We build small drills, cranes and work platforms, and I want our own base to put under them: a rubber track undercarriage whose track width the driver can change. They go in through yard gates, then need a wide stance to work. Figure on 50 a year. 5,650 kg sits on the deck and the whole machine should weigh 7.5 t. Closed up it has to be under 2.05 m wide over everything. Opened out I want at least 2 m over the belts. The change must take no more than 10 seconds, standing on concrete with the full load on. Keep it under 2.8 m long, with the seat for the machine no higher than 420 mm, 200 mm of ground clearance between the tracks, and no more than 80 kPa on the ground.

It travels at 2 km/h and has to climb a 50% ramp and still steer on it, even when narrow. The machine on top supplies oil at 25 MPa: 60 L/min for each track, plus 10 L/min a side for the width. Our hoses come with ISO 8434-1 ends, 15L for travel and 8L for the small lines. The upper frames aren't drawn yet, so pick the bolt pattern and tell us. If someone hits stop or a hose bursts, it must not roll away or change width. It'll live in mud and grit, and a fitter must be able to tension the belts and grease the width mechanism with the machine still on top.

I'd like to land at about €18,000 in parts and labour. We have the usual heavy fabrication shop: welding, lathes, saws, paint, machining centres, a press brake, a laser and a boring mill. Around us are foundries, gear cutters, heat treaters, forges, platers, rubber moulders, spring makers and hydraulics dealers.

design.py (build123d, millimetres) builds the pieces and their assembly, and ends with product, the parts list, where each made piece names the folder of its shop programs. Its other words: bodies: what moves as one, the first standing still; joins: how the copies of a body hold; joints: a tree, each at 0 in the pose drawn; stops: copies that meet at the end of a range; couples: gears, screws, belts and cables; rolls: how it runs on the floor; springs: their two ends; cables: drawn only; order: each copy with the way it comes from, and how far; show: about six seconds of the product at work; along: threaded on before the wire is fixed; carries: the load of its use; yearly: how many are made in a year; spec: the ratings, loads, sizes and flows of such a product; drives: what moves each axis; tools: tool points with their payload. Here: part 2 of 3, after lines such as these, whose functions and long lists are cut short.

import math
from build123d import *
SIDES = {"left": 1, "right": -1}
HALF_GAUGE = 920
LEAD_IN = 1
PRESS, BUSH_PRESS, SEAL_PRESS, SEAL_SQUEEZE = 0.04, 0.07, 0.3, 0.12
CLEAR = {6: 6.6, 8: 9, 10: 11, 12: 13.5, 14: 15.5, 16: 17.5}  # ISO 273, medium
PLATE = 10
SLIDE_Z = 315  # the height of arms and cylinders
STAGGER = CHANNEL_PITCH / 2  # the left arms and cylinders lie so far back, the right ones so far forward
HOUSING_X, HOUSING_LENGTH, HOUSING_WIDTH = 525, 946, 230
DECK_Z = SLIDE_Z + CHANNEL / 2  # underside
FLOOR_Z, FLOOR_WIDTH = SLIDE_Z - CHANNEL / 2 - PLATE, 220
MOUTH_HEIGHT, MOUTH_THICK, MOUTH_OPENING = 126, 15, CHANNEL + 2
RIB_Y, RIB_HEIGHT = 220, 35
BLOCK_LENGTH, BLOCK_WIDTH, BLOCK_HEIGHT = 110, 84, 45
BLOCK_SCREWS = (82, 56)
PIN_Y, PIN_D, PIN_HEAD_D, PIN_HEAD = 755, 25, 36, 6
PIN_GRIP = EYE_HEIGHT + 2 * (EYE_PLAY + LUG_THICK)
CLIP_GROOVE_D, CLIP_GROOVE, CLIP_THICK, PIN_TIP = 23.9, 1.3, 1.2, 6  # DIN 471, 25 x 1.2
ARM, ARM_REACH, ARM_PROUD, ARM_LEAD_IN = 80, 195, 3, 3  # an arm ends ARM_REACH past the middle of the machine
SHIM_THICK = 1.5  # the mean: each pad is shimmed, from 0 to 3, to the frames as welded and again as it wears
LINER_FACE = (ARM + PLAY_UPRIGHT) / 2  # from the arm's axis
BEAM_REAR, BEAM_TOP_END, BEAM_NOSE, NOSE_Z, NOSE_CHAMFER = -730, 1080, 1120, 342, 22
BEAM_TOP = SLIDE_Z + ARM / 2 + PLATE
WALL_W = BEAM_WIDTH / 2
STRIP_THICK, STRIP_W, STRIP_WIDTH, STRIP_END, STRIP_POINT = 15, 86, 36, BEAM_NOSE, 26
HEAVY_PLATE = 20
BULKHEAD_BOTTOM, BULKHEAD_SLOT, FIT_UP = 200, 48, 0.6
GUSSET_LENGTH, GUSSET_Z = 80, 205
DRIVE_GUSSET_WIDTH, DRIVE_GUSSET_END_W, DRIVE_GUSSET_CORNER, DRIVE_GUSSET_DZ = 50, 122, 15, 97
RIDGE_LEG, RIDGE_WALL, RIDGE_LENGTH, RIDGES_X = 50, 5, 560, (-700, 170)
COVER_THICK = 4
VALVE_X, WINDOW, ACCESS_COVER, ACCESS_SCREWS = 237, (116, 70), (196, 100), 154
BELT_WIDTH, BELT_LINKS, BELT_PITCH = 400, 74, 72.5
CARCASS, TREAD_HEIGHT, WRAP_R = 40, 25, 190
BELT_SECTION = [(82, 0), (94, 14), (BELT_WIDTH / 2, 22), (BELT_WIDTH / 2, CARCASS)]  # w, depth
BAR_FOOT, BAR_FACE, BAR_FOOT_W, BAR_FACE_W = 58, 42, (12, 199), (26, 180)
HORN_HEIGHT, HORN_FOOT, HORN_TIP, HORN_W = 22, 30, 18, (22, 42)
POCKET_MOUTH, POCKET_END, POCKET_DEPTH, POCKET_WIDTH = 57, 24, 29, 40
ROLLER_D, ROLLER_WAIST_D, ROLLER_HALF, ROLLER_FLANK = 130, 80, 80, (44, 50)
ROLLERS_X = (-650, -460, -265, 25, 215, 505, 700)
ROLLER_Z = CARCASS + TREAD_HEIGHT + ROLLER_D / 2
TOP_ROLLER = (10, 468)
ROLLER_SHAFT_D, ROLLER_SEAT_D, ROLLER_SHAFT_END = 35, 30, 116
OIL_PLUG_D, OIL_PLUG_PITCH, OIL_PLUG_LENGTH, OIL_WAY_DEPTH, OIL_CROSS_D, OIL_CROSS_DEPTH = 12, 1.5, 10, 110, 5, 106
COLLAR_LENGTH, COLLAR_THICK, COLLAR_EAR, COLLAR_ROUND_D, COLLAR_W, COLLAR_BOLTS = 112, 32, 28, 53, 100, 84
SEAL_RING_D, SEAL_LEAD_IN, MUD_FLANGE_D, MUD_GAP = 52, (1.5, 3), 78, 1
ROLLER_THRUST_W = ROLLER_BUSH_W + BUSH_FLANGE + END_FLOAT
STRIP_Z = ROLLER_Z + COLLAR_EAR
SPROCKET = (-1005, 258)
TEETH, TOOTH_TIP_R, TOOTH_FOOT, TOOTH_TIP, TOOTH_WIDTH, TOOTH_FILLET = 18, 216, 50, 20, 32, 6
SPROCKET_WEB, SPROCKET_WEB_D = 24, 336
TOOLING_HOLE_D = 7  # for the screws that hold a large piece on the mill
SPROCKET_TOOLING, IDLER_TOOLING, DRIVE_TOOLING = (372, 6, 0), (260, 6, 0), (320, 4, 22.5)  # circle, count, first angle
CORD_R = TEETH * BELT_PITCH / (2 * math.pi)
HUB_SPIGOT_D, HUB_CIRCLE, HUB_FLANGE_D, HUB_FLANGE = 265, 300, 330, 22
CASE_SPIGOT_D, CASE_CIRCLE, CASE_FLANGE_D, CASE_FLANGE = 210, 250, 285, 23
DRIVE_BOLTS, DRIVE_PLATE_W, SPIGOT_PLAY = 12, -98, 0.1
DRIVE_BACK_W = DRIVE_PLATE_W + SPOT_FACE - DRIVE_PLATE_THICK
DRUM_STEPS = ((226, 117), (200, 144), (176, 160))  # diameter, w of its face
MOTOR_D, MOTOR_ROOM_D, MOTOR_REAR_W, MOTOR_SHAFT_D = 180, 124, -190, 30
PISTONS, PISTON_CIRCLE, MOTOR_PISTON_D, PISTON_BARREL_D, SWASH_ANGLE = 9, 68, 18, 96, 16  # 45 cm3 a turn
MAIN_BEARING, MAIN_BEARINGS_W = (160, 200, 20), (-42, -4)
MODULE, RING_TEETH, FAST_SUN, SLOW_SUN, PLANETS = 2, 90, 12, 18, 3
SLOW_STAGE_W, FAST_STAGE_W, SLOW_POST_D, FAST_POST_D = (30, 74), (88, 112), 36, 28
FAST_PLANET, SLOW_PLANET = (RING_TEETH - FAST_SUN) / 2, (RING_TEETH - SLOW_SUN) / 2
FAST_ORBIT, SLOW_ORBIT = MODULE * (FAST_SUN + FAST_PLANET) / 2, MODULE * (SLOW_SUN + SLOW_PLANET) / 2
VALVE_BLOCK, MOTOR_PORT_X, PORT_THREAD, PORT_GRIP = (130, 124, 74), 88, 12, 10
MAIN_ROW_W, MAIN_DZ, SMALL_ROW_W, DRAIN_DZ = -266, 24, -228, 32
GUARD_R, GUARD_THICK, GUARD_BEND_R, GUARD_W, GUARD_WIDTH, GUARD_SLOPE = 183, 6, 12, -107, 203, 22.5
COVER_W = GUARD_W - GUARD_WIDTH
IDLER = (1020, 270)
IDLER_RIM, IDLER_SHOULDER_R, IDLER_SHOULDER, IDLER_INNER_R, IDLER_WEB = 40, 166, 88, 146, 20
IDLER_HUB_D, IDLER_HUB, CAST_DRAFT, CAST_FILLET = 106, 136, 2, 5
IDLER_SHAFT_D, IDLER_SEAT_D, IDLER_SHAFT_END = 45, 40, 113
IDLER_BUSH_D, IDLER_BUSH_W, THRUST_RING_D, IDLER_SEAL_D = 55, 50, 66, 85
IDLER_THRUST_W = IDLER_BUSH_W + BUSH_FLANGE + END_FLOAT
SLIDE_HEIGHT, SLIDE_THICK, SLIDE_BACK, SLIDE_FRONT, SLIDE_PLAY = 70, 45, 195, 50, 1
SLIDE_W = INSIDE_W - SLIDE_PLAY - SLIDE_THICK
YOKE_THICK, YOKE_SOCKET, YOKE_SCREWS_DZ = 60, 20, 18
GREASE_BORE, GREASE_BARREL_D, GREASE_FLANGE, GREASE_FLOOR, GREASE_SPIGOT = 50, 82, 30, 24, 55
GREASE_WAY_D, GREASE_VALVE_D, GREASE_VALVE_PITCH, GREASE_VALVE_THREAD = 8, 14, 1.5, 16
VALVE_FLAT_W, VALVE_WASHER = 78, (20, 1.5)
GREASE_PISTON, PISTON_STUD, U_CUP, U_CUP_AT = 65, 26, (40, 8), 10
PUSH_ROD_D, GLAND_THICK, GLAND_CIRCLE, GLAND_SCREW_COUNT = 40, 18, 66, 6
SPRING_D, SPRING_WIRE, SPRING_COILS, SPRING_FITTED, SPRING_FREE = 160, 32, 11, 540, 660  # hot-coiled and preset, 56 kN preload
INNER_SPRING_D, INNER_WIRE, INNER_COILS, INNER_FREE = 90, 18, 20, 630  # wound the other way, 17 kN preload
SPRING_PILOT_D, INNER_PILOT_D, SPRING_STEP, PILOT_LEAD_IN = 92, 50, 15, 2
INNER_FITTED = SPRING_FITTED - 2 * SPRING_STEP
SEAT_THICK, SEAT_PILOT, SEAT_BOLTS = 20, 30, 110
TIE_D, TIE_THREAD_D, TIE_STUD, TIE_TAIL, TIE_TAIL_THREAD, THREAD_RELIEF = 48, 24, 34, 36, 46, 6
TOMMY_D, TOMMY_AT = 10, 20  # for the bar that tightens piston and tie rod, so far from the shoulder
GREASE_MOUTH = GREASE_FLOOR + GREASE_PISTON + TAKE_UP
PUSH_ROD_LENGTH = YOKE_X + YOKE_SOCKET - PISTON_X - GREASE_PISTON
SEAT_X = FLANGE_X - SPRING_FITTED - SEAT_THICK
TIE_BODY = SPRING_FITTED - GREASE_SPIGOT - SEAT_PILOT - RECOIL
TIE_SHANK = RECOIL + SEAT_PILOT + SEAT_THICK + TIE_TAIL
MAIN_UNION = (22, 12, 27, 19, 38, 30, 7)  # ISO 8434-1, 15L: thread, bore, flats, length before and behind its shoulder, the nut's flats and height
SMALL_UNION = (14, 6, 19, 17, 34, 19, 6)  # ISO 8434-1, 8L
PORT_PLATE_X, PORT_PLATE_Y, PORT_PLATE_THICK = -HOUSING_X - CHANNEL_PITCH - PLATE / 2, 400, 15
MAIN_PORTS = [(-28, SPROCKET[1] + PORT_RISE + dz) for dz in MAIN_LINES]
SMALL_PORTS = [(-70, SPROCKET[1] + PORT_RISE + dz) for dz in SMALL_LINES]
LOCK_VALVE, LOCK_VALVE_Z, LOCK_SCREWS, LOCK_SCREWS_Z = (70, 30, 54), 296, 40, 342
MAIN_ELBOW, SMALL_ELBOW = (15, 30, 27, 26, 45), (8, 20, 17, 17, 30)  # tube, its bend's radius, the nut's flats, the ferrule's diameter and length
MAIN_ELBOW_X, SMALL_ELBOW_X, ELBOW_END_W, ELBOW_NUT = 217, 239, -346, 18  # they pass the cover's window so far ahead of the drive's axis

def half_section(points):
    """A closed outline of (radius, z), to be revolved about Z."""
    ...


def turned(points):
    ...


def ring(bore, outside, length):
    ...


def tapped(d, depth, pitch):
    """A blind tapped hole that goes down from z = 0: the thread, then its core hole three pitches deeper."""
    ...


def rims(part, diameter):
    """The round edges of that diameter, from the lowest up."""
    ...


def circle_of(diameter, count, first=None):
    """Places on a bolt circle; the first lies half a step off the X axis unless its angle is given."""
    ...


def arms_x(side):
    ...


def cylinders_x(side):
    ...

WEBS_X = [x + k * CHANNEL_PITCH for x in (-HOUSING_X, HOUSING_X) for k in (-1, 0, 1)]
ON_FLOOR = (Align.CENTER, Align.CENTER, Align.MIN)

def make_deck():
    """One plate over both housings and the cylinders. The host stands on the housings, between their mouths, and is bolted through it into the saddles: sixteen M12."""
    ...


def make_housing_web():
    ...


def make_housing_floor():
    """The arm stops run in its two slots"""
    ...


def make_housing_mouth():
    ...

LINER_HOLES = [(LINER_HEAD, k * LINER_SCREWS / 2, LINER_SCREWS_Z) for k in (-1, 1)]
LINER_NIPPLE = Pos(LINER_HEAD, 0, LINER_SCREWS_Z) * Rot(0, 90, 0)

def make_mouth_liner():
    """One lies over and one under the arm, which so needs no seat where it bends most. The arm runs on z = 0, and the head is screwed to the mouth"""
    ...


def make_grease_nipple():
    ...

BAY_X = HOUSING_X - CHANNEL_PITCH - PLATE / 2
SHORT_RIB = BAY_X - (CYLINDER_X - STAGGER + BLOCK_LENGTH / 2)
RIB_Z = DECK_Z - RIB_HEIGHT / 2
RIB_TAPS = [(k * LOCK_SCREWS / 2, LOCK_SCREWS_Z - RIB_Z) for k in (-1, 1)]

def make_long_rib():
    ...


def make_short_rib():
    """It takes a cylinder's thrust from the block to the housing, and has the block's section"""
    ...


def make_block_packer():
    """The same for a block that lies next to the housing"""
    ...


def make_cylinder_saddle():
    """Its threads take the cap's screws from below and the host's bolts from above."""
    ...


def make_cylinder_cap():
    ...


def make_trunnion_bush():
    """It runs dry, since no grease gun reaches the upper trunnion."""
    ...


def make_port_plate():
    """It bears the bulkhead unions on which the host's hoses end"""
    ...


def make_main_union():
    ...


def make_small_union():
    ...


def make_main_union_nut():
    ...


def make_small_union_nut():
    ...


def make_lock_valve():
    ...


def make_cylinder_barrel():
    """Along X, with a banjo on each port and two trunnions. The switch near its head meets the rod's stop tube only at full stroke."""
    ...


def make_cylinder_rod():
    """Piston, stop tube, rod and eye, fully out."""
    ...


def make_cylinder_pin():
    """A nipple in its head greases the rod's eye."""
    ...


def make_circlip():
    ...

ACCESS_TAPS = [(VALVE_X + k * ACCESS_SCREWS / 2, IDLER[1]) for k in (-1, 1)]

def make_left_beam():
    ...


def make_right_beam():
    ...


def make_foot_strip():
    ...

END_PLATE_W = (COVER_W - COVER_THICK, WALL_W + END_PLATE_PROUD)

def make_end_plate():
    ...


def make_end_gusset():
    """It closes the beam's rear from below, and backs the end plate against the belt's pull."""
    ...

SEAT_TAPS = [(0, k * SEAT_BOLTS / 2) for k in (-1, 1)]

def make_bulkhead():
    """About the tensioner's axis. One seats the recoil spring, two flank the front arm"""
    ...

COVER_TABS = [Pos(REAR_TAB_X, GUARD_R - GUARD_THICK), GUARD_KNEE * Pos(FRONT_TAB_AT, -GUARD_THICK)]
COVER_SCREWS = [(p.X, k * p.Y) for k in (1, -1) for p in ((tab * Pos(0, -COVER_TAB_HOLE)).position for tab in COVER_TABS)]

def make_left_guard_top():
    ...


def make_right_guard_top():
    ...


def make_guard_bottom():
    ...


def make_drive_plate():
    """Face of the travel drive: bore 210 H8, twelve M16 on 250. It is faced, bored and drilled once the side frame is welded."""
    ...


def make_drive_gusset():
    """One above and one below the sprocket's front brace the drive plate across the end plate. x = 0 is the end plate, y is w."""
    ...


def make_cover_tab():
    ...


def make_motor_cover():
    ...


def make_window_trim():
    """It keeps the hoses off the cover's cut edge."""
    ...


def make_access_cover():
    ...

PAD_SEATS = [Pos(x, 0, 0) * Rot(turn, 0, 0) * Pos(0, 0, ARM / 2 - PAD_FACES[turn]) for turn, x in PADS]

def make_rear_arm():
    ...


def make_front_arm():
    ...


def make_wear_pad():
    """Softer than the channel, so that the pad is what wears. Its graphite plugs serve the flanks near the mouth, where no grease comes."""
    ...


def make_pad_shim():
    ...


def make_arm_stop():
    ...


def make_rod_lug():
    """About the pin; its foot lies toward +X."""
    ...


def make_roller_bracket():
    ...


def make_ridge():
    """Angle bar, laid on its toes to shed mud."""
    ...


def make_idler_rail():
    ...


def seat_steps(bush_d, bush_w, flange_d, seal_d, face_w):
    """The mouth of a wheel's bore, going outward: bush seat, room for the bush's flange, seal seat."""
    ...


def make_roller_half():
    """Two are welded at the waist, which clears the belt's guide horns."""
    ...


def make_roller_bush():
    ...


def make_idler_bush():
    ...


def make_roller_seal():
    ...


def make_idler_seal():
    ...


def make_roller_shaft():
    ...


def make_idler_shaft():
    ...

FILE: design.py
def socket_plug(d, length, key):
    with BuildPart() as plug:
        Cylinder(d / 2, length, align=(Align.CENTER, Align.CENTER, Align.MAX))
        with BuildSketch():
            RegularPolygon(key / 2, 6, major_radius=False)
        extrude(amount=-length / 2, mode=Mode.SUBTRACT)
    return plug.part


def ring_inside(seat_d, length):
    return [(seat_d / 2 + LEAD_IN / 2, 0), (seat_d / 2, LEAD_IN / 2), (seat_d / 2, length)]


def seal_track(d, length):
    """From the thrust face outward, with a lead-in that lifts the seal's lips."""
    return [(d / 2 - SEAL_LEAD_IN[0], 0), (d / 2, SEAL_LEAD_IN[1]), (d / 2, length)]


SEAL_RING_LENGTH, SEAL_TRACK = COLLAR_W - COLLAR_THICK / 2 - ROLLER_THRUST_W, ROLLER_HALF + MUD_GAP - ROLLER_THRUST_W
SEAL_RING_OUTLINE = [*seal_track(SEAL_RING_D, SEAL_TRACK - LEAD_IN), (SEAL_RING_D / 2 + LEAD_IN, SEAL_TRACK), (MUD_FLANGE_D / 2, SEAL_TRACK), (MUD_FLANGE_D / 2, SEAL_RING_LENGTH)]


def make_seal_ring():
    """Hard and ground, and pressed on the shaft: the seal runs on it, the bush thrusts on it, and its flange shields the seal from stones"""
    return turned(SEAL_RING_OUTLINE + ring_inside(ROLLER_SEAT_D, SEAL_RING_LENGTH)[::-1])


def make_roller_collar():
    """About the shaft, with z = 0 on the bolts' line; the mounting face lies toward +Y."""
    with BuildPart() as collar:
        with BuildSketch() as outline:
            Rectangle(COLLAR_LENGTH, COLLAR_EAR, align=(Align.CENTER, Align.MIN))
            Circle(COLLAR_ROUND_D / 2)
            fillet(outline.vertices().filter_by(lambda v: abs(v.X) == COLLAR_LENGTH / 2), 3)
        extrude(amount=COLLAR_THICK / 2, both=True)
        Hole(ROLLER_SEAT_D / 2)
        chamfer(rims(collar, ROLLER_SEAT_D)[0], LEAD_IN / 2)
        with BuildSketch(Plane.XZ):
            with GridLocations(COLLAR_BOLTS, 0, 2, 1):
                Circle(CLEAR[14] / 2)
        extrude(amount=-COLLAR_EAR, mode=Mode.SUBTRACT)
    return collar.part


# ---------------------------------------------------------------- idler and tensioner

def idler_blank(stock=0):
    """The casting's half section, with stock on the hub's faces."""
    lean, hub, rim, shoulder, web = math.tan(math.radians(CAST_DRAFT)), IDLER_HUB / 2 + stock, IDLER_RIM / 2, IDLER_SHOULDER / 2, IDLER_WEB / 2
    upper = [(IDLER_HUB_D / 2 - stock * lean, hub), (IDLER_HUB_D / 2 + (IDLER_HUB / 2 - web) * lean, web), (IDLER_INNER_R - (shoulder - web) * lean, web), (IDLER_INNER_R, shoulder),
             (IDLER_SHOULDER_R - (shoulder - rim) * lean, shoulder), (IDLER_SHOULDER_R, rim), (WRAP_R - rim * lean, rim)]
    with BuildSketch(Plane.XZ) as section:
        with BuildLine() as line:
            Polyline((0, hub), *upper, (WRAP_R, 0), *[(r, -z) for r, z in upper[::-1]], (0, -hub), close=True)
        make_face()
        fillet(section.vertices().filter_by(lambda v: 1 < abs(v.Y) < hub - 1), CAST_FILLET)
    return section.sketch


IDLER_MOUTH = seat_steps(IDLER_BUSH_D, IDLER_BUSH_W, THRUST_RING_D, IDLER_SEAL_D, IDLER_HUB / 2)


def make_idler():
    """Its rim runs between the guide horns, its shoulders over them"""
    with BuildPart() as idler:
        revolve(idler_blank(), Axis.Z)
        revolve(half_section([(0, -IDLER_HUB / 2), *[(r, -z) for r, z in IDLER_MOUTH[::-1]], *IDLER_MOUTH, (0, IDLER_HUB / 2)]), Axis.Z, mode=Mode.SUBTRACT)
        with Locations(circle_of(*IDLER_TOOLING)):
            Hole(TOOLING_HOLE_D / 2)
    return idler.part


THRUST_RING_LENGTH = SLIDE_W - IDLER_THRUST_W
THRUST_RING_OUTLINE = seal_track(THRUST_RING_D, THRUST_RING_LENGTH)


def make_thrust_ring():
    """The seal runs on it. It is pressed on the shaft, so that no oil passes under it."""
    return turned(THRUST_RING_OUTLINE + ring_inside(IDLER_SEAT_D, THRUST_RING_LENGTH)[::-1])


SLIDE_TAP = (12, 24, 1.75)


def make_slide_block():
    with BuildPart() as block:
        with Locations((-SLIDE_BACK, 0, 0)):
            Box(SLIDE_BACK + SLIDE_FRONT, SLIDE_HEIGHT, SLIDE_THICK, align=(Align.MIN, Align.CENTER, Align.MIN))
        Hole(IDLER_SEAT_D / 2)
        chamfer(rims(block, IDLER_SEAT_D)[0], LEAD_IN)
        with Locations([Pos(-SLIDE_BACK, k * YOKE_SCREWS_DZ, SLIDE_THICK / 2) * Rot(0, -90, 0) for k in (-1, 1)]):
            add(tapped(*SLIDE_TAP), mode=Mode.SUBTRACT)
    return block.part


YOKE_LENGTH, YOKE_SOCKET_D = 2 * (SLIDE_W + SLIDE_THICK), PUSH_ROD_D + 0.2
YOKE_HOLES = [(j * (SLIDE_W + SLIDE_THICK / 2), k * YOKE_SCREWS_DZ) for j in (-1, 1) for k in (-1, 1)]


def make_yoke():
    """The push rod bottoms in its socket, where a set screw keeps it."""
    with BuildPart() as yoke:
        Box(YOKE_LENGTH, SLIDE_HEIGHT, YOKE_THICK, align=ON_FLOOR)
        Cylinder(YOKE_SOCKET_D / 2, YOKE_SOCKET, align=ON_FLOOR, mode=Mode.SUBTRACT)
        chamfer(rims(yoke, YOKE_SOCKET_D)[0], LEAD_IN)
        with Locations(YOKE_HOLES):
            Hole(CLEAR[12] / 2)
        with BuildSketch(Plane.XZ):
            with Locations((0, YOKE_SOCKET / 2)):
                Circle(10 / 2)
        extrude(amount=SLIDE_HEIGHT / 2, mode=Mode.SUBTRACT)
    return yoke.part


PUSH_ROD_TAP = (20, PISTON_STUD + 4, 2.5)


def make_push_rod():
    with BuildPart() as rod:
        Cylinder(PUSH_ROD_D / 2, PUSH_ROD_LENGTH, align=ON_FLOOR)
        with Locations(Rot(180, 0, 0)):
            add(tapped(*PUSH_ROD_TAP), mode=Mode.SUBTRACT)
    return rod.part


def stud(d, pitch, foot, length):
    """A threaded end that stands on a shoulder at z = foot, with its relief and chamfer."""
    root = d / 2 - 0.75 * pitch
    return [(root, foot), (root, foot + THREAD_RELIEF), (d / 2, foot + THREAD_RELIEF), (d / 2, foot + length - 2), (d / 2 - 2, foot + length)]


def with_tommy_hole(outline, shoulder):
    with BuildPart() as part:
        revolve(half_section(outline), Axis.Z)
        with Locations(Pos(0, 0, shoulder - TOMMY_AT) * Rot(0, 90, 0)):
            Hole(TOMMY_D / 2)
    return part.part


PISTON_R = GREASE_BORE / 2 - 0.05
PISTON_OUTLINE = [(PISTON_R - LEAD_IN, 0), (PISTON_R, LEAD_IN), (PISTON_R, U_CUP_AT), (U_CUP[0] / 2, U_CUP_AT), (U_CUP[0] / 2, U_CUP_AT + U_CUP[1]), (PISTON_R, U_CUP_AT + U_CUP[1]),
                  (PISTON_R, GREASE_PISTON - LEAD_IN), (PISTON_R - LEAD_IN, GREASE_PISTON), *stud(20, 2.5, GREASE_PISTON, PISTON_STUD)]


def make_grease_piston():
    return with_tommy_hole([(0, 0), *PISTON_OUTLINE, (0, GREASE_PISTON + PISTON_STUD)], GREASE_PISTON)


def make_piston_seal():
    """Its outer lip is drawn at its free size."""
    r, length = GREASE_BORE / 2, U_CUP[1] - 1
    lip = r + SEAL_SQUEEZE * (r - U_CUP[0] / 2)
    return turned([(U_CUP[0] / 2, 0), (U_CUP[0] / 2 + 1.5, 0), (r - 2.5, 3), (r - 1, 0), (lip, 0), (lip, 1.5), (r - 0.2, length), (U_CUP[0] / 2, length)])


def spring_pilots(height):
    """From its tip down to the outer spring's seat at z = 0; the inner spring stands on the step."""
    inner, outer = INNER_PILOT_D / 2, SPRING_PILOT_D / 2
    return [(inner - PILOT_LEAD_IN, height), (inner, height - PILOT_LEAD_IN), (inner, SPRING_STEP), (outer - LEAD_IN, SPRING_STEP), (outer, SPRING_STEP - LEAD_IN), (outer, 0)]


GREASE_OUTSIDE = [*[(r, -z) for r, z in spring_pilots(GREASE_SPIGOT)], (SPRING_D / 2, 0), (SPRING_D / 2, GREASE_FLANGE), (GREASE_BARREL_D / 2, GREASE_FLANGE), (GREASE_BARREL_D / 2, GREASE_MOUTH)]
GREASE_INSIDE = [(GREASE_BORE / 2 + 0.6, GREASE_MOUTH), (GREASE_BORE / 2, GREASE_MOUTH - 2), (GREASE_BORE / 2, GREASE_FLOOR)]
GREASE_PIT_D, GREASE_PIT_Z = 25, 9
TIE_TAP, GLAND_TAP = (TIE_THREAD_D, TIE_STUD + 3, 3), (8, 15, 1.25)
GREASE_VALVE_TAP = (GREASE_VALVE_D, GREASE_VALVE_THREAD + 3, GREASE_VALVE_PITCH)
GLAND_SCREWS = circle_of(GLAND_CIRCLE, GLAND_SCREW_COUNT)


def make_grease_cylinder():
    """Its flange is the springs' front seat; the valve seals on a flat in the flange's rim, toward +Y."""
    pit = [(GREASE_PIT_D / 2, GREASE_FLOOR), (GREASE_PIT_D / 2, GREASE_PIT_Z), (0, GREASE_PIT_Z)]
    with BuildPart() as cylinder:
        revolve(half_section([(0, -GREASE_SPIGOT), *GREASE_OUTSIDE, *GREASE_INSIDE, *pit]), Axis.Z)
        with Locations(Pos(0, 0, -GREASE_SPIGOT) * Rot(180, 0, 0)):
            add(tapped(*TIE_TAP), mode=Mode.SUBTRACT)
        with Locations([(x, y, GREASE_MOUTH) for x, y in GLAND_SCREWS]):
            add(tapped(*GLAND_TAP), mode=Mode.SUBTRACT)
        with Locations(Pos(0, VALVE_FLAT_W, GREASE_FLANGE / 2) * Rot(-90, 0, 0)):
            Box(SPRING_D, GREASE_FLANGE, SPRING_D, align=ON_FLOOR, mode=Mode.SUBTRACT)
            add(tapped(*GREASE_VALVE_TAP), mode=Mode.SUBTRACT)
            Cylinder(GREASE_WAY_D / 2, VALVE_FLAT_W, align=(Align.CENTER, Align.CENTER, Align.MAX), mode=Mode.SUBTRACT)
    return cylinder.part


GLAND_BORE = PUSH_ROD_D + 0.1
GLAND_INSIDE = [(GLAND_BORE / 2 + LEAD_IN, 0), (GLAND_BORE / 2, LEAD_IN)]


def make_gland():
    """It guides the push rod and ends the piston's travel."""
    with BuildPart() as gland:
        revolve(half_section([*GLAND_INSIDE, (GLAND_BORE / 2, GLAND_THICK), (GREASE_BARREL_D / 2, GLAND_THICK), (GREASE_BARREL_D / 2, 0)]), Axis.Z)
        with Locations(GLAND_SCREWS):
            Hole(CLEAR[8] / 2)
    return gland.part


def make_grease_valve():
    with BuildPart() as valve:
        with BuildSketch():
            RegularPolygon(19 / 2, 6, major_radius=False)
        extrude(amount=16)
        revolve(half_section([(0, -GREASE_VALVE_THREAD), (GREASE_VALVE_D / 2, -GREASE_VALVE_THREAD), (GREASE_VALVE_D / 2, 0), (5, 0), (5, 20), (2.4, 21), (2.4, 24), (3.3, 26), (2, 29), (0, 29)]), Axis.Z)
    return valve.part


def make_valve_washer():
    return ring(GREASE_VALVE_D + 0.2, *VALVE_WASHER)


def make_recoil_spring():
    """With the inner spring it gives 606 N/mm and 73 kN fitted, which hold the idler against twice the belt's pull, 71 kN, with the motor stalled in reverse.
    At full recoil the pair bears 94 kN, at 715 and 700 MPa of plain shear; EN 13906-1 allows preset bar of this size about 760. Drawn as a tube"""
    return ring(SPRING_D - 2 * SPRING_WIRE, SPRING_D, SPRING_FITTED)


def make_inner_recoil_spring():
    """The tie rod guides it, and it guides the outer spring. Drawn as a tube"""
    return ring(INNER_SPRING_D - 2 * INNER_WIRE, INNER_SPRING_D, INNER_FITTED)


SEAT_BORE = TIE_THREAD_D + 0.2
SEAT_INSIDE = [(SEAT_BORE / 2 + LEAD_IN, SEAT_THICK + SEAT_PILOT), (SEAT_BORE / 2, SEAT_THICK + SEAT_PILOT - LEAD_IN)]
SEAT_OUTLINE = [(SPRING_D / 2, 0), (SPRING_D / 2, SEAT_THICK), *[(r, SEAT_THICK + z) for r, z in spring_pilots(SEAT_PILOT)[::-1]]]


def make_spring_seat():
    with BuildPart() as seat:
        revolve(half_section([(SEAT_BORE / 2, 0), *SEAT_OUTLINE, *SEAT_INSIDE]), Axis.Z)
        with Locations(SEAT_TAPS):
            Hole(12 / 2)
    return seat.part


TIE_OUTLINE = [(TIE_THREAD_D / 2 - 2, -TIE_SHANK), (TIE_THREAD_D / 2, 2 - TIE_SHANK), (TIE_THREAD_D / 2, 0), (TIE_D / 2, 0), (TIE_D / 2, TIE_BODY), *stud(TIE_THREAD_D, 3, TIE_BODY, TIE_STUD)]


def make_tie_rod():
    """Its nut holds the springs' preload, and its rear shoulder ends the recoil."""
    return with_tommy_hole([(0, -TIE_SHANK), *TIE_OUTLINE, (0, TIE_BODY + TIE_STUD)], TIE_BODY)


# ---------------------------------------------------------------- sprocket and belt

def tooth_outline(inset=0):
    """The sprocket's rim; the belt's core bars lie on the lands between the teeth."""
    half_step, root, tip = math.pi / TEETH, WRAP_R - inset, TOOTH_TIP_R - inset
    foot, crown = TOOTH_FOOT / 2 - inset / 2, TOOTH_TIP / 2 - inset / 2
    foot_x = (root - foot * math.sin(half_step)) / math.cos(half_step)
    tooth = [Vector(foot_x, -foot), Vector(tip, -crown), Vector(tip, crown), Vector(foot_x, foot)]
    with BuildSketch() as outline:
        Polygon([p.rotate(Axis.Z, 360 * k / TEETH) for k in range(TEETH) for p in tooth], align=None)
        fillet(outline.vertices(), TOOTH_FILLET)
    return outline.sketch


def make_sprocket():
    """Face of the travel drive: spigot 265, twelve M14 on 300."""
    with BuildPart() as sprocket:
        extrude(tooth_outline(), amount=TOOTH_WIDTH / 2, both=True)
        for way in (1, -1):
            with BuildSketch(Plane.XY.offset(way * SPROCKET_WEB / 2)):
                Circle(SPROCKET_WEB_D / 2)
            extrude(amount=way * TOOTH_WIDTH, mode=Mode.SUBTRACT)
        Hole(HUB_SPIGOT_D / 2)
        chamfer(rims(sprocket, HUB_SPIGOT_D), LEAD_IN)
        with Locations(circle_of(HUB_CIRCLE, DRIVE_BOLTS)):
            Hole(CLEAR[14] / 2)
        with Locations(circle_of(*SPROCKET_TOOLING)):
            Hole(TOOLING_HOLE_D / 2)
    return sprocket.part


def belt_course():
    """Round the wheels from the sprocket's rear: (centre, radius, the heading of the belt's normal on and off)."""
    wheels = [(SPROCKET, WRAP_R), ((ROLLERS_X[0], ROLLER_Z), ROLLER_D / 2), ((ROLLERS_X[-1], ROLLER_Z), ROLLER_D / 2), (IDLER, WRAP_R), (TOP_ROLLER, ROLLER_D / 2), (SPROCKET, WRAP_R)]
    normals = [180]
    for (a, ra), (b, rb) in zip(wheels, wheels[1:]):
        normal = math.degrees(math.atan2(b[1] - a[1], b[0] - a[0]) - math.acos((ra - rb) / math.dist(a, b)))
        normals.append(normals[-1] + (normal - normals[-1]) % 360)
    return [(*wheel, on, off) for wheel, on, off in zip(wheels, normals, normals[1:] + [540])]


def belt_line(depth):
    course = belt_course()
    with BuildLine() as line:
        arcs = [CenterArc(centre, r + depth, on, off - on) for centre, r, on, off in course]
        for a, b in zip(arcs, arcs[1:]):
            Line(a @ 1, b @ 0)
    return Wire(line.edges())


def belt_stations(shift):
    """A place on the inner face for each link, with Y pointing out of the belt; unshifted, each lies on a tooth."""
    cords, depth = belt_line(CORD_R - WRAP_R), CORD_R - WRAP_R
    start = cords.param_at_point((SPROCKET[0] - CORD_R, SPROCKET[1]))
    stations = []
    for k in range(BELT_LINKS):
        at = (start + (k + shift) / BELT_LINKS) % 1
        point, way = cords @ at, cords % at
        out = Vector(way.Y, -way.X)
        out = out if out.dot(point - Vector(0, IDLER[1])) > 0 else -out
        stations.append(Pos(point - out * depth) * Rot(0, 0, math.degrees(math.atan2(out.Y, out.X)) - 90))
    return stations


def frustum(foot, face, foot_w, face_w, depths):
    """A block on the belt, from one depth to another: its lengths along the belt and its spans across it."""
    with BuildPart() as block:
        for length, (w0, w1), depth in zip((foot, face), (foot_w, face_w), depths):
            with BuildSketch(Plane.ZX.offset(depth)):
                with Locations(((w0 + w1) / 2, 0)):
                    Rectangle(abs(w1 - w0), length)
        loft(ruled=True)
    return block.part


def make_rubber_track():
    """In the XY plane: two staggered rows of tread bars outside; sprocket pockets and guide horns inside."""
    section = BELT_SECTION + [(-w, depth) for w, depth in BELT_SECTION[::-1]]
    teeth, bars, span = belt_stations(0), belt_stations(0.5), (-POCKET_WIDTH / 2, POCKET_WIDTH / 2)
    tread = {row: frustum(BAR_FOOT, BAR_FACE, [row * w for w in BAR_FOOT_W], [row * w for w in BAR_FACE_W], (CARCASS - 3, CARCASS + TREAD_HEIGHT)) for row in (1, -1)}
    horns = [frustum(HORN_FOOT, HORN_TIP, [row * w for w in HORN_W], [row * w for w in HORN_W], (3, -HORN_HEIGHT)) for row in (1, -1)]
    pocket = frustum(POCKET_MOUTH, POCKET_END, span, span, (-3, POCKET_DEPTH))
    with BuildPart() as belt:
        with BuildSketch(Plane.XZ.offset(-SPROCKET[1])):
            Polygon([(SPROCKET[0] - WRAP_R - depth, w) for w, depth in section], align=None)
        sweep(path=belt_line(0))
        add([place * tread[row] for row, stations in ((1, teeth), (-1, bars)) for place in stations] + [place * horn for horn in horns for place in bars], clean=False)
        add([place * pocket for place in teeth], clean=False, mode=Mode.SUBTRACT)
    return belt.part


# ---------------------------------------------------------------- travel drive, bought as one unit

GEAR_GAP = 0.25  # the gears are drawn as their pitch cylinders
NECK_R, SEAT_R, BEARING_WIDTH = MAIN_BEARING[0] / 2, MAIN_BEARING[1] / 2, MAIN_BEARING[2]
CASE_FACE_W, NECK_END_W = DRIVE_PLATE_W + CASE_FLANGE, SLOW_STAGE_W[0] - 1
HUB_FACE_W, HUB_REAR_W = -SPROCKET_WEB / 2, DRIVE_PLATE_W + CASE_FLANGE + 3
ROOM_END_W, SHAFT_BEARING = -24, (62, 16)
PISTON_BARREL_W, SWASH_W, BRAKE_W = (-165, -90), -55, -150
FACE_SEAL = (208, 238, 18)
MOTOR_PORTS = [((k * MAIN_DZ, MAIN_ROW_W), MAIN_UNION) for k in (-1, 1)] + [((k * DRAIN_DZ, SMALL_ROW_W), SMALL_UNION) for k in (-1, 0, 1)]


def make_motor_case():
    """The fixed spindle: it holds the motor, carries the main bearings and has the slow planets' posts."""
    spigot, rear = (CASE_SPIGOT_D - SPIGOT_PLAY) / 2, DRIVE_BACK_W - 5
    bearing_end = ROOM_END_W + SHAFT_BEARING[1]
    with BuildPart() as case:
        revolve(half_section([
            (MOTOR_ROOM_D / 2, MOTOR_REAR_W), (MOTOR_D / 2, MOTOR_REAR_W), (MOTOR_D / 2, rear - 8), (spigot, rear), (spigot, DRIVE_PLATE_W), (CASE_FLANGE_D / 2, DRIVE_PLATE_W),
            (CASE_FLANGE_D / 2, CASE_FACE_W), (NECK_R + 6, CASE_FACE_W), (NECK_R + 6, MAIN_BEARINGS_W[0]), (NECK_R, MAIN_BEARINGS_W[0]), (NECK_R, NECK_END_W), (MOTOR_SHAFT_D / 2 + 1, NECK_END_W),
            (MOTOR_SHAFT_D / 2 + 1, bearing_end), (SHAFT_BEARING[0] / 2, bearing_end), (SHAFT_BEARING[0] / 2, ROOM_END_W), (MOTOR_ROOM_D / 2, ROOM_END_W)]), Axis.Z)
        with BuildSketch(Plane.XY.offset(NECK_END_W)):
            with PolarLocations(SLOW_ORBIT, PLANETS):
                Circle(SLOW_POST_D / 2)
        extrude(amount=SLOW_STAGE_W[1] - NECK_END_W)
        with Locations(circle_of(CASE_CIRCLE, DRIVE_BOLTS)):
            Hole(16 / 2)
    return case.part


def make_valve_block():
    """The motor's end cap, with its valve plate, counterbalance valve and five hose fittings."""
    with BuildPart() as block:
        revolve(half_section([(0, MOTOR_REAR_W - 20), (MOTOR_D / 2, MOTOR_REAR_W - 20), (MOTOR_D / 2, MOTOR_REAR_W), (MOTOR_ROOM_D / 2, MOTOR_REAR_W), (MOTOR_ROOM_D / 2, MOTOR_REAR_W + 15),
                              (PISTON_BARREL_D / 2, MOTOR_REAR_W + 15), (PISTON_BARREL_D / 2, PISTON_BARREL_W[0] - 0.1), (MOTOR_SHAFT_D / 2 + 0.03, PISTON_BARREL_W[0] - 0.1),
                              (MOTOR_SHAFT_D / 2 + 0.03, MOTOR_REAR_W), (0, MOTOR_REAR_W)]), Axis.Z)
        with BuildSketch(Plane.XY.offset(MOTOR_REAR_W - 20)):
            RectangleRounded(*VALVE_BLOCK[:2], 14)
        extrude(amount=-VALVE_BLOCK[2])
        with BuildSketch(Plane.XY.offset(MOTOR_REAR_W - 20)):
            with PolarLocations(MOTOR_D / 2 - 11, 4):
                Circle(8)
        extrude(amount=-6)
        for (y, w), (d, bore, flats, *_) in MOTOR_PORTS:
            port = Plane.YZ.shift_origin((0, y, w))
            with BuildSketch(port):
                RegularPolygon(flats / 2, 6, major_radius=False, rotation=30)
            extrude(amount=MOTOR_PORT_X - PORT_THREAD)
            with BuildSketch(port):
                Circle(d / 2)
                Circle(bore / 2, mode=Mode.SUBTRACT)
            extrude(amount=MOTOR_PORT_X)
    return block.part


def swivel_nut(d, flats):
    """Along X, on a port whose tip is the origin."""
    with BuildPart() as nut:
        with BuildSketch(Plane.YZ.offset(-PORT_GRIP)):
            RegularPolygon(flats / 2, 6, major_radius=False, rotation=30)
        extrude(amount=ELBOW_NUT)
        with BuildSketch(Plane.YZ):
            Circle(d / 2)
        extrude(amount=-PORT_GRIP, mode=Mode.SUBTRACT)
    return nut.part


def hose_elbow(union_sizes, elbow_sizes, x, w):
    """A hose's steel end. It makes the tight turn inside the guard, and its ferrule stands out of the cover's window."""
    (d, bore, *_), (tube, bend_r, flats, ferrule_d, ferrule) = union_sizes, elbow_sizes
    reach, end = x - MOTOR_PORT_X, ELBOW_END_W - w
    with BuildPart() as elbow:
        with BuildLine(Plane.XZ) as path:
            FilletPolyline((0, 0), (reach, 0), (reach, end), radius=bend_r)
        with BuildSketch(Plane.YZ):
            Circle(tube / 2)
        sweep(path=path.line)
        add(swivel_nut(d, flats))
        with Locations((reach, 0, end)):
            Cylinder(ferrule_d / 2, ferrule, align=ON_FLOOR)
        with BuildSketch(Plane.YZ):
            Circle(bore / 2)
        sweep(path=path.line, mode=Mode.SUBTRACT)
    return elbow.part


def make_main_elbow():
    return hose_elbow(MAIN_UNION, MAIN_ELBOW, MAIN_ELBOW_X, MAIN_ROW_W)


def make_small_elbow():
    return hose_elbow(SMALL_UNION, SMALL_ELBOW, SMALL_ELBOW_X, SMALL_ROW_W)


def make_drain_cap():
    return swivel_nut(SMALL_UNION[0], SMALL_ELBOW[2])


def make_swash_plate():
    with BuildPart() as swash:
        with Locations((0, 0, ROOM_END_W - 60)):
            add(ring(MOTOR_SHAFT_D + 8, MOTOR_ROOM_D, 60))
        split(bisect_by=Plane(Pos(0, 0, SWASH_W) * Rot(0, SWASH_ANGLE, 0)))
    return swash.part


def make_brake_pack():
    """Spring-applied discs round the piston barrel, with their release piston."""
    inner, outer = PISTON_BARREL_D / 2 + 0.2, MOTOR_ROOM_D / 2
    with BuildPart() as brake:
        with Locations((0, 0, MOTOR_REAR_W + 15)):
            add(ring(2 * inner + 8, 2 * outer, BRAKE_W + 36 - MOTOR_REAR_W - 15))
        with Locations([(0, 0, BRAKE_W + 6 * k) for k in range(6)]):
            add(ring(2 * inner, 2 * outer, 3))
    return brake.part


def make_piston_barrel():
    """The motor's rotor: barrel, nine pistons with slippers, and the shaft that ends in the fast sun."""
    r, sun = MOTOR_SHAFT_D / 2, MODULE * FAST_SUN / 2 - GEAR_GAP
    reach = SWASH_W - (PISTON_CIRCLE / 2 + 12) * math.tan(math.radians(SWASH_ANGLE)) - 0.2
    with BuildPart() as rotor:
        revolve(half_section([(0, MOTOR_REAR_W + 1), (r, MOTOR_REAR_W + 1), (r, PISTON_BARREL_W[0]), (PISTON_BARREL_D / 2, PISTON_BARREL_W[0]), (PISTON_BARREL_D / 2, PISTON_BARREL_W[1]),
                              (r, PISTON_BARREL_W[1]), (r, 10), (10, 14), (10, FAST_STAGE_W[0]), (sun, FAST_STAGE_W[0]), (sun, FAST_STAGE_W[1]), (0, FAST_STAGE_W[1])]), Axis.Z)
        with Locations((0, 0, PISTON_BARREL_W[1])):
            with PolarLocations(PISTON_CIRCLE / 2, PISTONS):
                Cylinder(MOTOR_PISTON_D / 2, reach - PISTON_BARREL_W[1], align=ON_FLOOR)
        with Locations((0, 0, reach - 4)):
            with PolarLocations(PISTON_CIRCLE / 2, PISTONS):
                Cylinder(MOTOR_PISTON_D / 2 + 2, 4, align=ON_FLOOR)
    return rotor.part


def make_shaft_bearing():
    return ring(MOTOR_SHAFT_D + 0.04, *SHAFT_BEARING)


def make_planet_carrier():
    """It carries the fast planets and ends in the slow sun."""
    sun, face = MODULE * SLOW_SUN / 2 - GEAR_GAP, FAST_STAGE_W[0] - 0.5
    with BuildPart() as carrier:
        revolve(half_section([(10.05, SLOW_STAGE_W[0]), (sun, SLOW_STAGE_W[0]), (sun, SLOW_STAGE_W[1] + 0.5), (FAST_ORBIT + 22, SLOW_STAGE_W[1] + 0.5), (FAST_ORBIT + 22, face), (10.05, face)]), Axis.Z)
        with BuildSketch(Plane.XY.offset(face)):
            with PolarLocations(FAST_ORBIT, PLANETS):
                Circle(FAST_POST_D / 2)
        extrude(amount=FAST_STAGE_W[1] - face)
    return carrier.part


def make_fast_planet():
    return ring(FAST_POST_D + 0.06, MODULE * FAST_PLANET - 2 * GEAR_GAP, FAST_STAGE_W[1] - FAST_STAGE_W[0])


def make_slow_planet():
    return ring(SLOW_POST_D + 0.06, MODULE * SLOW_PLANET - 2 * GEAR_GAP, SLOW_STAGE_W[1] - SLOW_STAGE_W[0])


def make_bearing_inner_ring():
    """With its balls, drawn as one torus"""
    with BuildPart() as inner:
        add(ring(2 * NECK_R, 2 * NECK_R + 12, BEARING_WIDTH))
        with Locations((0, 0, BEARING_WIDTH / 2)):
            Torus((NECK_R + SEAT_R) / 2, 6)
    return inner.part


def make_bearing_outer_ring():
    with BuildPart() as outer:
        add(ring(2 * SEAT_R - 12, 2 * SEAT_R, BEARING_WIDTH))
        with Locations((0, 0, BEARING_WIDTH / 2)):
            Torus((NECK_R + SEAT_R) / 2, 6.05, mode=Mode.SUBTRACT)
    return outer.part


def make_ring_nut():
    return ring(2 * NECK_R, 2 * NECK_R + 14, NECK_END_W - MAIN_BEARINGS_W[1] - BEARING_WIDTH)


def make_face_seal():
    return ring(*FACE_SEAL)


def make_gear_drum():
    """The ring gear, which turns, with the sprocket's flange."""
    spigot, (drum_d, drum_end), ring_r = (HUB_SPIGOT_D - SPIGOT_PLAY) / 2, DRUM_STEPS[0], MODULE * RING_TEETH / 2 + GEAR_GAP
    seal_r, seal_end, inner_end = FACE_SEAL[1] / 2 + 0.5, CASE_FACE_W + FACE_SEAL[2] + 0.1, MAIN_BEARINGS_W[0] + BEARING_WIDTH
    with BuildPart() as drum:
        revolve(half_section([
            (seal_r, HUB_REAR_W), (spigot, HUB_REAR_W), (spigot, HUB_FACE_W - HUB_FLANGE), (HUB_FLANGE_D / 2, HUB_FACE_W - HUB_FLANGE), (HUB_FLANGE_D / 2, HUB_FACE_W), (spigot, HUB_FACE_W),
            (spigot, -HUB_FACE_W + 2), (drum_d / 2, -HUB_FACE_W + 14), (drum_d / 2, drum_end - 3), (drum_d / 2 - 3, drum_end), (ring_r, drum_end), (ring_r, SLOW_STAGE_W[0]), (SEAT_R, SLOW_STAGE_W[0]),
            (SEAT_R, MAIN_BEARINGS_W[1]), (SEAT_R - 5, MAIN_BEARINGS_W[1]), (SEAT_R - 5, inner_end), (SEAT_R, inner_end), (SEAT_R, seal_end), (seal_r, seal_end)]), Axis.Z)
        with Locations(circle_of(HUB_CIRCLE, DRIVE_BOLTS)):
            Hole(14 / 2)
    return drum.part


def make_drum_cover():
    """With its filler and drain plugs."""
    (_, foot), (step_d, step), (cap_d, face) = DRUM_STEPS
    with BuildPart() as cover:
        revolve(half_section([(0, FAST_STAGE_W[1] + 0.5), (16, FAST_STAGE_W[1] + 0.5), (16, face - 14), (cap_d / 2 - 8, face - 14), (cap_d / 2 - 8, foot), (step_d / 2, foot), (step_d / 2, step - 3),
                              (step_d / 2 - 3, step), (cap_d / 2, step), (cap_d / 2, face - 3), (cap_d / 2 - 3, face), (0, face)]), Axis.Z)
        with BuildSketch(Plane.XY.offset(face)):
            with PolarLocations(cap_d / 2 - 26, 2, 90):
                RegularPolygon(4, 6, major_radius=False)
        extrude(amount=-5, mode=Mode.SUBTRACT)
    return cover.part


# ---------------------------------------------------------------- standard screws and nuts

HEX_HEADS = {12: (18, 7.5), 14: (21, 8.8), 16: (24, 10), 24: (36, 21.5)}  # across flats, height


def hexagon(flats, height):
    with BuildPart() as head:
        with BuildSketch():
            RegularPolygon(flats / 2, 6, major_radius=False)
        extrude(amount=height)
        corner, bevel = flats * 0.58, flats * 0.06
        revolve(half_section([(0, 0), (flats / 2, 0), (corner, bevel), (corner, height - bevel), (flats / 2, height), (0, height)]), Axis.Z, mode=Mode.INTERSECT)
    return head.part


def hex_bolt(d, length):
    with BuildPart() as bolt:
        add(hexagon(*HEX_HEADS[d]))
        Cylinder(d / 2, length, align=(Align.CENTER, Align.CENTER, Align.MAX))
    return bolt.part


def make_tie_nut():
    """With a nylon insert, since each recoil unloads it."""
    with BuildPart() as nut:
        add(hexagon(*HEX_HEADS[TIE_THREAD_D]))
        with Locations((0, 0, HEX_HEADS[TIE_THREAD_D][1])):
            Cone(16.9, 14.4, 7.2, align=ON_FLOOR)
        Hole(TIE_THREAD_D / 2)
    return nut.part


def socket_screw(d, length, head, key):
    """head: its outline from the shank to the top."""
    top = head[-1][1]
    with BuildPart() as screw:
        revolve(half_section([(0, -length), (d / 2, -length), *head, (0, top)]), Axis.Z)
        with BuildSketch(Plane.XY.offset(top)):
            RegularPolygon(key / 2, 6, major_radius=False)
        extrude(amount=-0.4 * d, mode=Mode.SUBTRACT)
    return screw.part


def cap_screw(d, length):
    head_d, key = {6: (10, 5), 8: (13, 6), 10: (16, 8), 12: (18, 10)}[d]
    return socket_screw(d, length, [(d / 2, 0), (head_d / 2, 0), (head_d / 2, 0.9 * d), (head_d / 2 - 0.1 * d, d)], key)


def button_screw(length):
    return socket_screw(8, length, [(4, 0), (7, 0), (7, 0.7), (6.3, 1.8), (4.9, 3.2), (3, 4.4)], 5)


def make_pad_screw():
    return socket_screw(6, 16, [(3, -3.72), (6.72, 0)], 4)


# ---------------------------------------------------------------- places

def point(side, x, w, z):
    return [x, side * (HALF_GAUGE + w), z]


def outward(side, x, w, z):
    """The piece's Z points away from the machine's middle."""
    return Pos(*point(side, x, w, z)) * Rot(-90 * side, 0, 0)


def upright(x, y0, y1, z):
    """A plate that stands lengthwise between y0 and y1, with its Y up."""
    return Pos(x, max(y0, y1), z) * Rot(90, 0, 0)


def on_track(side, x, w0, w1, z):
    return upright(x, side * (HALF_GAUGE + w0), side * (HALF_GAUGE + w1), z)


def across(x, y, z):
    """The piece's Z points forward, its Y up."""
    return Location(Plane(origin=(x, y, z), x_dir=(0, 1, 0), z_dir=(1, 0, 0)))


def on_tensioner(side, x):
    """The piece's Z points forward along the tensioner, its Y outward."""
    return Location(Plane(origin=point(side, x, 0, IDLER[1]), x_dir=(0, 0, -side), z_dir=(1, 0, 0)))


def both_ends(place, w):
    """Two places back to back on a wheel's shaft, with the same Y."""
    return [place * Rot(0, turn, 0) * Pos(0, 0, w) for turn in (0, 180)]


FLIP = Rot(180, 0, 0)
LEFT_RIGHT = list(SIDES.values())
SHAFTS = {s: Pos(*point(s, IDLER[0], 0, IDLER[1])) * Rot(-90 * s, 0, 0) for s in LEFT_RIGHT}
ROLLER_AXES = [(x, ROLLER_Z) for x in ROLLERS_X] + [TOP_ROLLER]
ROLLER_PLACES = [outward(s, x, 0, z) * Rot(0, 0, 180 * ((s > 0) == (z == ROLLER_Z))) for s in LEFT_RIGHT for x, z in ROLLER_AXES]  # Y points to the frame
COLLAR_PLACES = [end for place in ROLLER_PLACES for end in both_ends(place, COLLAR_W)]
DRIVE_PLACES = [outward(s, SPROCKET[0], 0, SPROCKET[1]) for s in LEFT_RIGHT]
ARM_PLACES = [Pos(x, -s * ARM_REACH, SLIDE_Z) * Rot(0, 0, 90 * s) for s in LEFT_RIGHT for x in arms_x(s)]
CYLINDER_PLACES = [Pos(x, s * RIB_Y, SLIDE_Z) * Rot(0, 0, 90 * s) for s in LEFT_RIGHT for x in cylinders_x(s)]
BLOCK_PLACES = [Pos(x, s * RIB_Y, SLIDE_Z) * Rot(90, 0, 0) for s in LEFT_RIGHT for x in cylinders_x(s)]
PIN_PLACES = [Pos(x, s * PIN_Y, SLIDE_Z + PIN_GRIP / 2) * Rot(0, 0, 90 * s) for s in LEFT_RIGHT for x in cylinders_x(s)]

LOCK_PLACES = [Pos(-s * STAGGER, s * RIB_Y + (PLATE + LOCK_VALVE[1]) / 2, LOCK_VALVE_Z) for s in LEFT_RIGHT]
LINER_PLACES = [place * Rot(turn, 0, 0) * Pos(ARM_REACH + HOUSING_LENGTH / 2 + MOUTH_THICK, 0, LINER_FACE) for place in ARM_PLACES for turn in (0, 180)]
PORT_FACE_Y = PORT_PLATE_Y + PORT_PLATE_THICK
RIDGE_Z = BEAM_TOP + (RIDGE_LEG + RIDGE_WALL) / math.sqrt(2)


def guard_places(side, w0, w1):
    """The upper half of a guard, and the lower one."""
    place = on_track(side, SPROCKET[0], w0, w1, SPROCKET[1])
    return place, place * Pos(0, 0, abs(w1 - w0)) * FLIP


def port_places(ports, y, way):
    """The piece's Z points outward (1) or inward (-1)."""
    return [Pos(PORT_PLATE_X + x, s * y, z) * Rot(-90 * s * way, 0, 0) for s in LEFT_RIGHT for x, z in ports]


def on_motor(w, lines):
    """At the tips of a row of the motors' ports."""
    return [outward(s, SPROCKET[0] + MOTOR_PORT_X, w, SPROCKET[1] + dz) for s in LEFT_RIGHT for dz in lines]


if __name__ == "__main__":
    web, floor, mouth, long_rib, short_rib, packer = make_housing_web(), make_housing_floor(), make_housing_mouth(), make_long_rib(), make_short_rib(), make_block_packer()
    saddle, cap, barrel, rod, pin, circlip = make_cylinder_saddle(), make_cylinder_cap(), make_cylinder_barrel(), make_cylinder_rod(), make_cylinder_pin(), make_circlip()
    port_plate, main_union, small_union, main_nut, small_nut = make_port_plate(), make_main_union(), make_small_union(), make_main_union_nut(), make_small_union_nut()
    lock_valve, gusset, trim, valve_washer, trunnion_bush = make_lock_valve(), make_end_gusset(), make_window_trim(), make_valve_washer(), make_trunnion_bush()
    strip, end_plate, bulkhead, drive_plate, guard_bottom, tab = make_foot_strip(), make_end_plate(), make_bulkhead(), make_drive_plate(), make_guard_bottom(), make_cover_tab()
    rear_arm, front_arm, pad, stop, lug = make_rear_arm(), make_front_arm(), make_wear_pad(), make_arm_stop(), make_rod_lug()
    shim, liner, nipple, drive_gusset, seal_ring = make_pad_shim(), make_mouth_liner(), make_grease_nipple(), make_drive_gusset(), make_seal_ring()
    main_elbow, small_elbow, drain_cap, inner_spring = make_main_elbow(), make_small_elbow(), make_drain_cap(), make_inner_recoil_spring()
    bracket, ridge, rail, motor_cover, access_cover = make_roller_bracket(), make_ridge(), make_idler_rail(), make_motor_cover(), make_access_cover()
    roller_half, roller_bush, roller_seal, roller_shaft, collar = make_roller_half(), make_roller_bush(), make_roller_seal(), make_roller_shaft(), make_roller_collar()
    idler, idler_bush, idler_seal, idler_shaft, thrust_ring = make_idler(), make_idler_bush(), make_idler_seal(), make_idler_shaft(), make_thrust_ring()
    slide_block, yoke, push_rod, piston, piston_seal = make_slide_block(), make_yoke(), make_push_rod(), make_grease_piston(), make_piston_seal()
    grease_cylinder, gland, grease_valve, spring, seat, tie_rod = make_grease_cylinder(), make_gland(), make_grease_valve(), make_recoil_spring(), make_spring_seat(), make_tie_rod()
    sprocket, belt = make_sprocket(), make_rubber_track()
    motor_case, valve_block, swash, brake, rotor, shaft_bearing = make_motor_case(), make_valve_block(), make_swash_plate(), make_brake_pack(), make_piston_barrel(), make_shaft_bearing()
    carrier, fast_planet, slow_planet, inner_ring, outer_ring = make_planet_carrier(), make_fast_planet(), make_slow_planet(), make_bearing_inner_ring(), make_bearing_outer_ring()
    ring_nut, face_seal, drum, drum_cover = make_ring_nut(), make_face_seal(), make_gear_drum(), make_drum_cover()
    m14_bolt, m16_bolt, m12_bolt, tie_nut = hex_bolt(14, 45), hex_bolt(16, 45), hex_bolt(12, 35), make_tie_nut()
    block_screw, stop_screw, yoke_screw, gland_screw, valve_screw = cap_screw(12, 60), cap_screw(10, 30), cap_screw(12, 80), cap_screw(8, 30), cap_screw(6, 40)
    cover_screw, liner_screw, pad_screw, set_screw, oil_plug = button_screw(12), button_screw(25), make_pad_screw(), socket_plug(10, 16, 5), socket_plug(OIL_PLUG_D, OIL_PLUG_LENGTH, 6)

    assembly = Compound(children=[
        Pos(0, 0, DECK_Z) * make_deck(),  # Deck-1
        *[across(x - PLATE / 2, 0, SLIDE_Z) * web for x in WEBS_X],  # Housing web
        *[Pos(x, 0, FLOOR_Z) * floor for x in (-HOUSING_X, HOUSING_X)],  # Housing floor
        *[upright(x, s * HOUSING_LENGTH / 2, s * (HOUSING_LENGTH / 2 + MOUTH_THICK), SLIDE_Z) * Rot(0, 0, 90 - 90 * s) * mouth for s in LEFT_RIGHT for x in (-HOUSING_X, HOUSING_X)],  # Housing mouth
        *[place * liner for place in LINER_PLACES],  # Mouth liner
        *[place * Pos(hole) * Rot(0, 90, 0) * liner_screw for place in LINER_PLACES for hole in LINER_HOLES],  # Liner screw
        *[place * LINER_NIPPLE * nipple for place in LINER_PLACES],  # Liner nipple
        *[upright(-s * STAGGER, s * RIB_Y - PLATE / 2, s * RIB_Y + PLATE / 2, RIB_Z) * long_rib for s in LEFT_RIGHT],  # Long rib
        *[Pos(s * (BAY_X - SHORT_RIB / 2), s * RIB_Y, DECK_Z - BLOCK_HEIGHT / 2) * short_rib for s in LEFT_RIGHT],  # Short rib
        *[across(-s * (BAY_X - PLATE / 2) - PLATE / 2, s * RIB_Y, DECK_Z - BLOCK_HEIGHT / 2) * packer for s in LEFT_RIGHT],  # Block packer
        *[place * saddle for place in BLOCK_PLACES],  # Cylinder saddle
        *[place * FLIP * cap for place in BLOCK_PLACES],  # Cylinder cap
        *[place * half * Pos(0, BLOCK_HEIGHT, 0) * Rot(90, 0, 0) * trunnion_bush for place in BLOCK_PLACES for half in (Pos(), FLIP)],  # Trunnion bush
        *[Pos(j * BLOCK_SCREWS[0] / 2, k * BLOCK_SCREWS[1] / 2, -BLOCK_HEIGHT) * Pos(place.position) * FLIP * block_screw for place in BLOCK_PLACES for j in (-1, 1) for k in (-1, 1)],  # Block screw
        *[place * barrel for place in CYLINDER_PLACES],  # Cylinder barrel
        *[place * rod for place in CYLINDER_PLACES],  # Cylinder rod
        *[place * pin for place in PIN_PLACES],  # Cylinder pin
        *[place * Pos(0, 0, PIN_HEAD) * nipple for place in PIN_PLACES],  # Pin nipple
        *[place * Pos(0, 0, -PIN_GRIP - 0.25 - CLIP_THICK) * circlip for place in PIN_PLACES],  # Circlip
        *[upright(PORT_PLATE_X, s * PORT_PLATE_Y, s * PORT_FACE_Y, 0) * port_plate for s in LEFT_RIGHT],  # Port plate
        *[place * main_union for place in port_places(MAIN_PORTS, PORT_PLATE_Y, -1)],  # Main union
        *[place * small_union for place in port_places(SMALL_PORTS, PORT_PLATE_Y, -1)],  # Small union
        *[place * main_nut for place in port_places(MAIN_PORTS, PORT_FACE_Y, 1)],  # Main union nut
        *[place * small_nut for place in port_places(SMALL_PORTS, PORT_FACE_Y, 1)],  # Small union nut
        *[place * lock_valve for place in LOCK_PLACES],  # Lock valve
        *[place * Pos(x, LOCK_VALVE[1] / 2, LOCK_SCREWS_Z - LOCK_VALVE_Z) * Rot(-90, 0, 0) * valve_screw for place in LOCK_PLACES for x, _ in RIB_TAPS],  # Valve screw

        Pos(0, HALF_GAUGE, 0) * make_left_beam(),  # Left beam-1
        Pos(0, -HALF_GAUGE, 0) * make_right_beam(),  # Right beam-1
        *[Pos(*point(s, 0, 0, STRIP_Z)) * edge * strip for s in LEFT_RIGHT for edge in (Pos(), Pos(0, 0, STRIP_THICK) * FLIP)],  # Foot strip
        *[across(*point(s, BEAM_REAR - HEAVY_PLATE, sum(END_PLATE_W) / 2, SPROCKET[1])) * end_plate for s in LEFT_RIGHT],  # End plate
        *[Pos(*point(s, BEAM_REAR, -FIT_UP / 2, GUSSET_Z)) * gusset for s in LEFT_RIGHT],  # End gusset
        *[across(*point(s, x, 0, IDLER[1])) * bulkhead for s in LEFT_RIGHT for x in (SEAT_X - HEAVY_PLATE, arms_x(s)[1] - ARM / 2 - HEAVY_PLATE, arms_x(s)[1] + ARM / 2)],  # Bulkhead
        *[place * Pos(0, 0, DRIVE_BACK_W) * drive_plate for place in DRIVE_PLACES],  # Drive plate
        *[Pos(*point(s, BEAM_REAR - HEAVY_PLATE, 0, SPROCKET[1] + k * DRIVE_GUSSET_DZ)) * Rot(90 - 90 * s, 0, 0) * Pos(0, 0, -PLATE / 2) * drive_gusset for s in LEFT_RIGHT for k in (1, -1)],  # Drive gusset
        guard_places(1, GUARD_W, COVER_W)[0] * make_left_guard_top(),  # Left guard top-1
        guard_places(-1, GUARD_W, COVER_W)[0] * make_right_guard_top(),  # Right guard top-1
        *[guard_places(s, GUARD_W, COVER_W)[1] * guard_bottom for s in LEFT_RIGHT],  # Guard bottom
        *[half * place * tab for s in LEFT_RIGHT for half in guard_places(s, COVER_W, COVER_W + PLATE) for place in COVER_TABS],  # Cover tab
        *[guard_places(s, COVER_W, COVER_W - COVER_THICK)[0] * motor_cover for s in LEFT_RIGHT],  # Motor cover
        *[guard_places(s, COVER_W, COVER_W - COVER_THICK)[0] * trim for s in LEFT_RIGHT],  # Window trim
        *[outward(s, SPROCKET[0] + x, COVER_W - COVER_THICK, SPROCKET[1] + z) * FLIP * cover_screw for s in LEFT_RIGHT for x, z in COVER_SCREWS],  # Motor cover screw
        *[outward(s, VALVE_X, WALL_W, IDLER[1]) * access_cover for s in LEFT_RIGHT],  # Access cover
        *[outward(s, x, WALL_W + COVER_THICK, z) * cover_screw for s in LEFT_RIGHT for x, z in ACCESS_TAPS],  # Access cover screw
        *[place * rear_arm for place in ARM_PLACES[0::2]],  # Rear arm
        *[place * front_arm for place in ARM_PLACES[1::2]],  # Front arm
        *[place * pad_seat * shim for place in ARM_PLACES for pad_seat in PAD_SEATS],  # Pad shim
        *[place * pad_seat * Pos(0, 0, SHIM_THICK) * pad for place in ARM_PLACES for pad_seat in PAD_SEATS],  # Wear pad
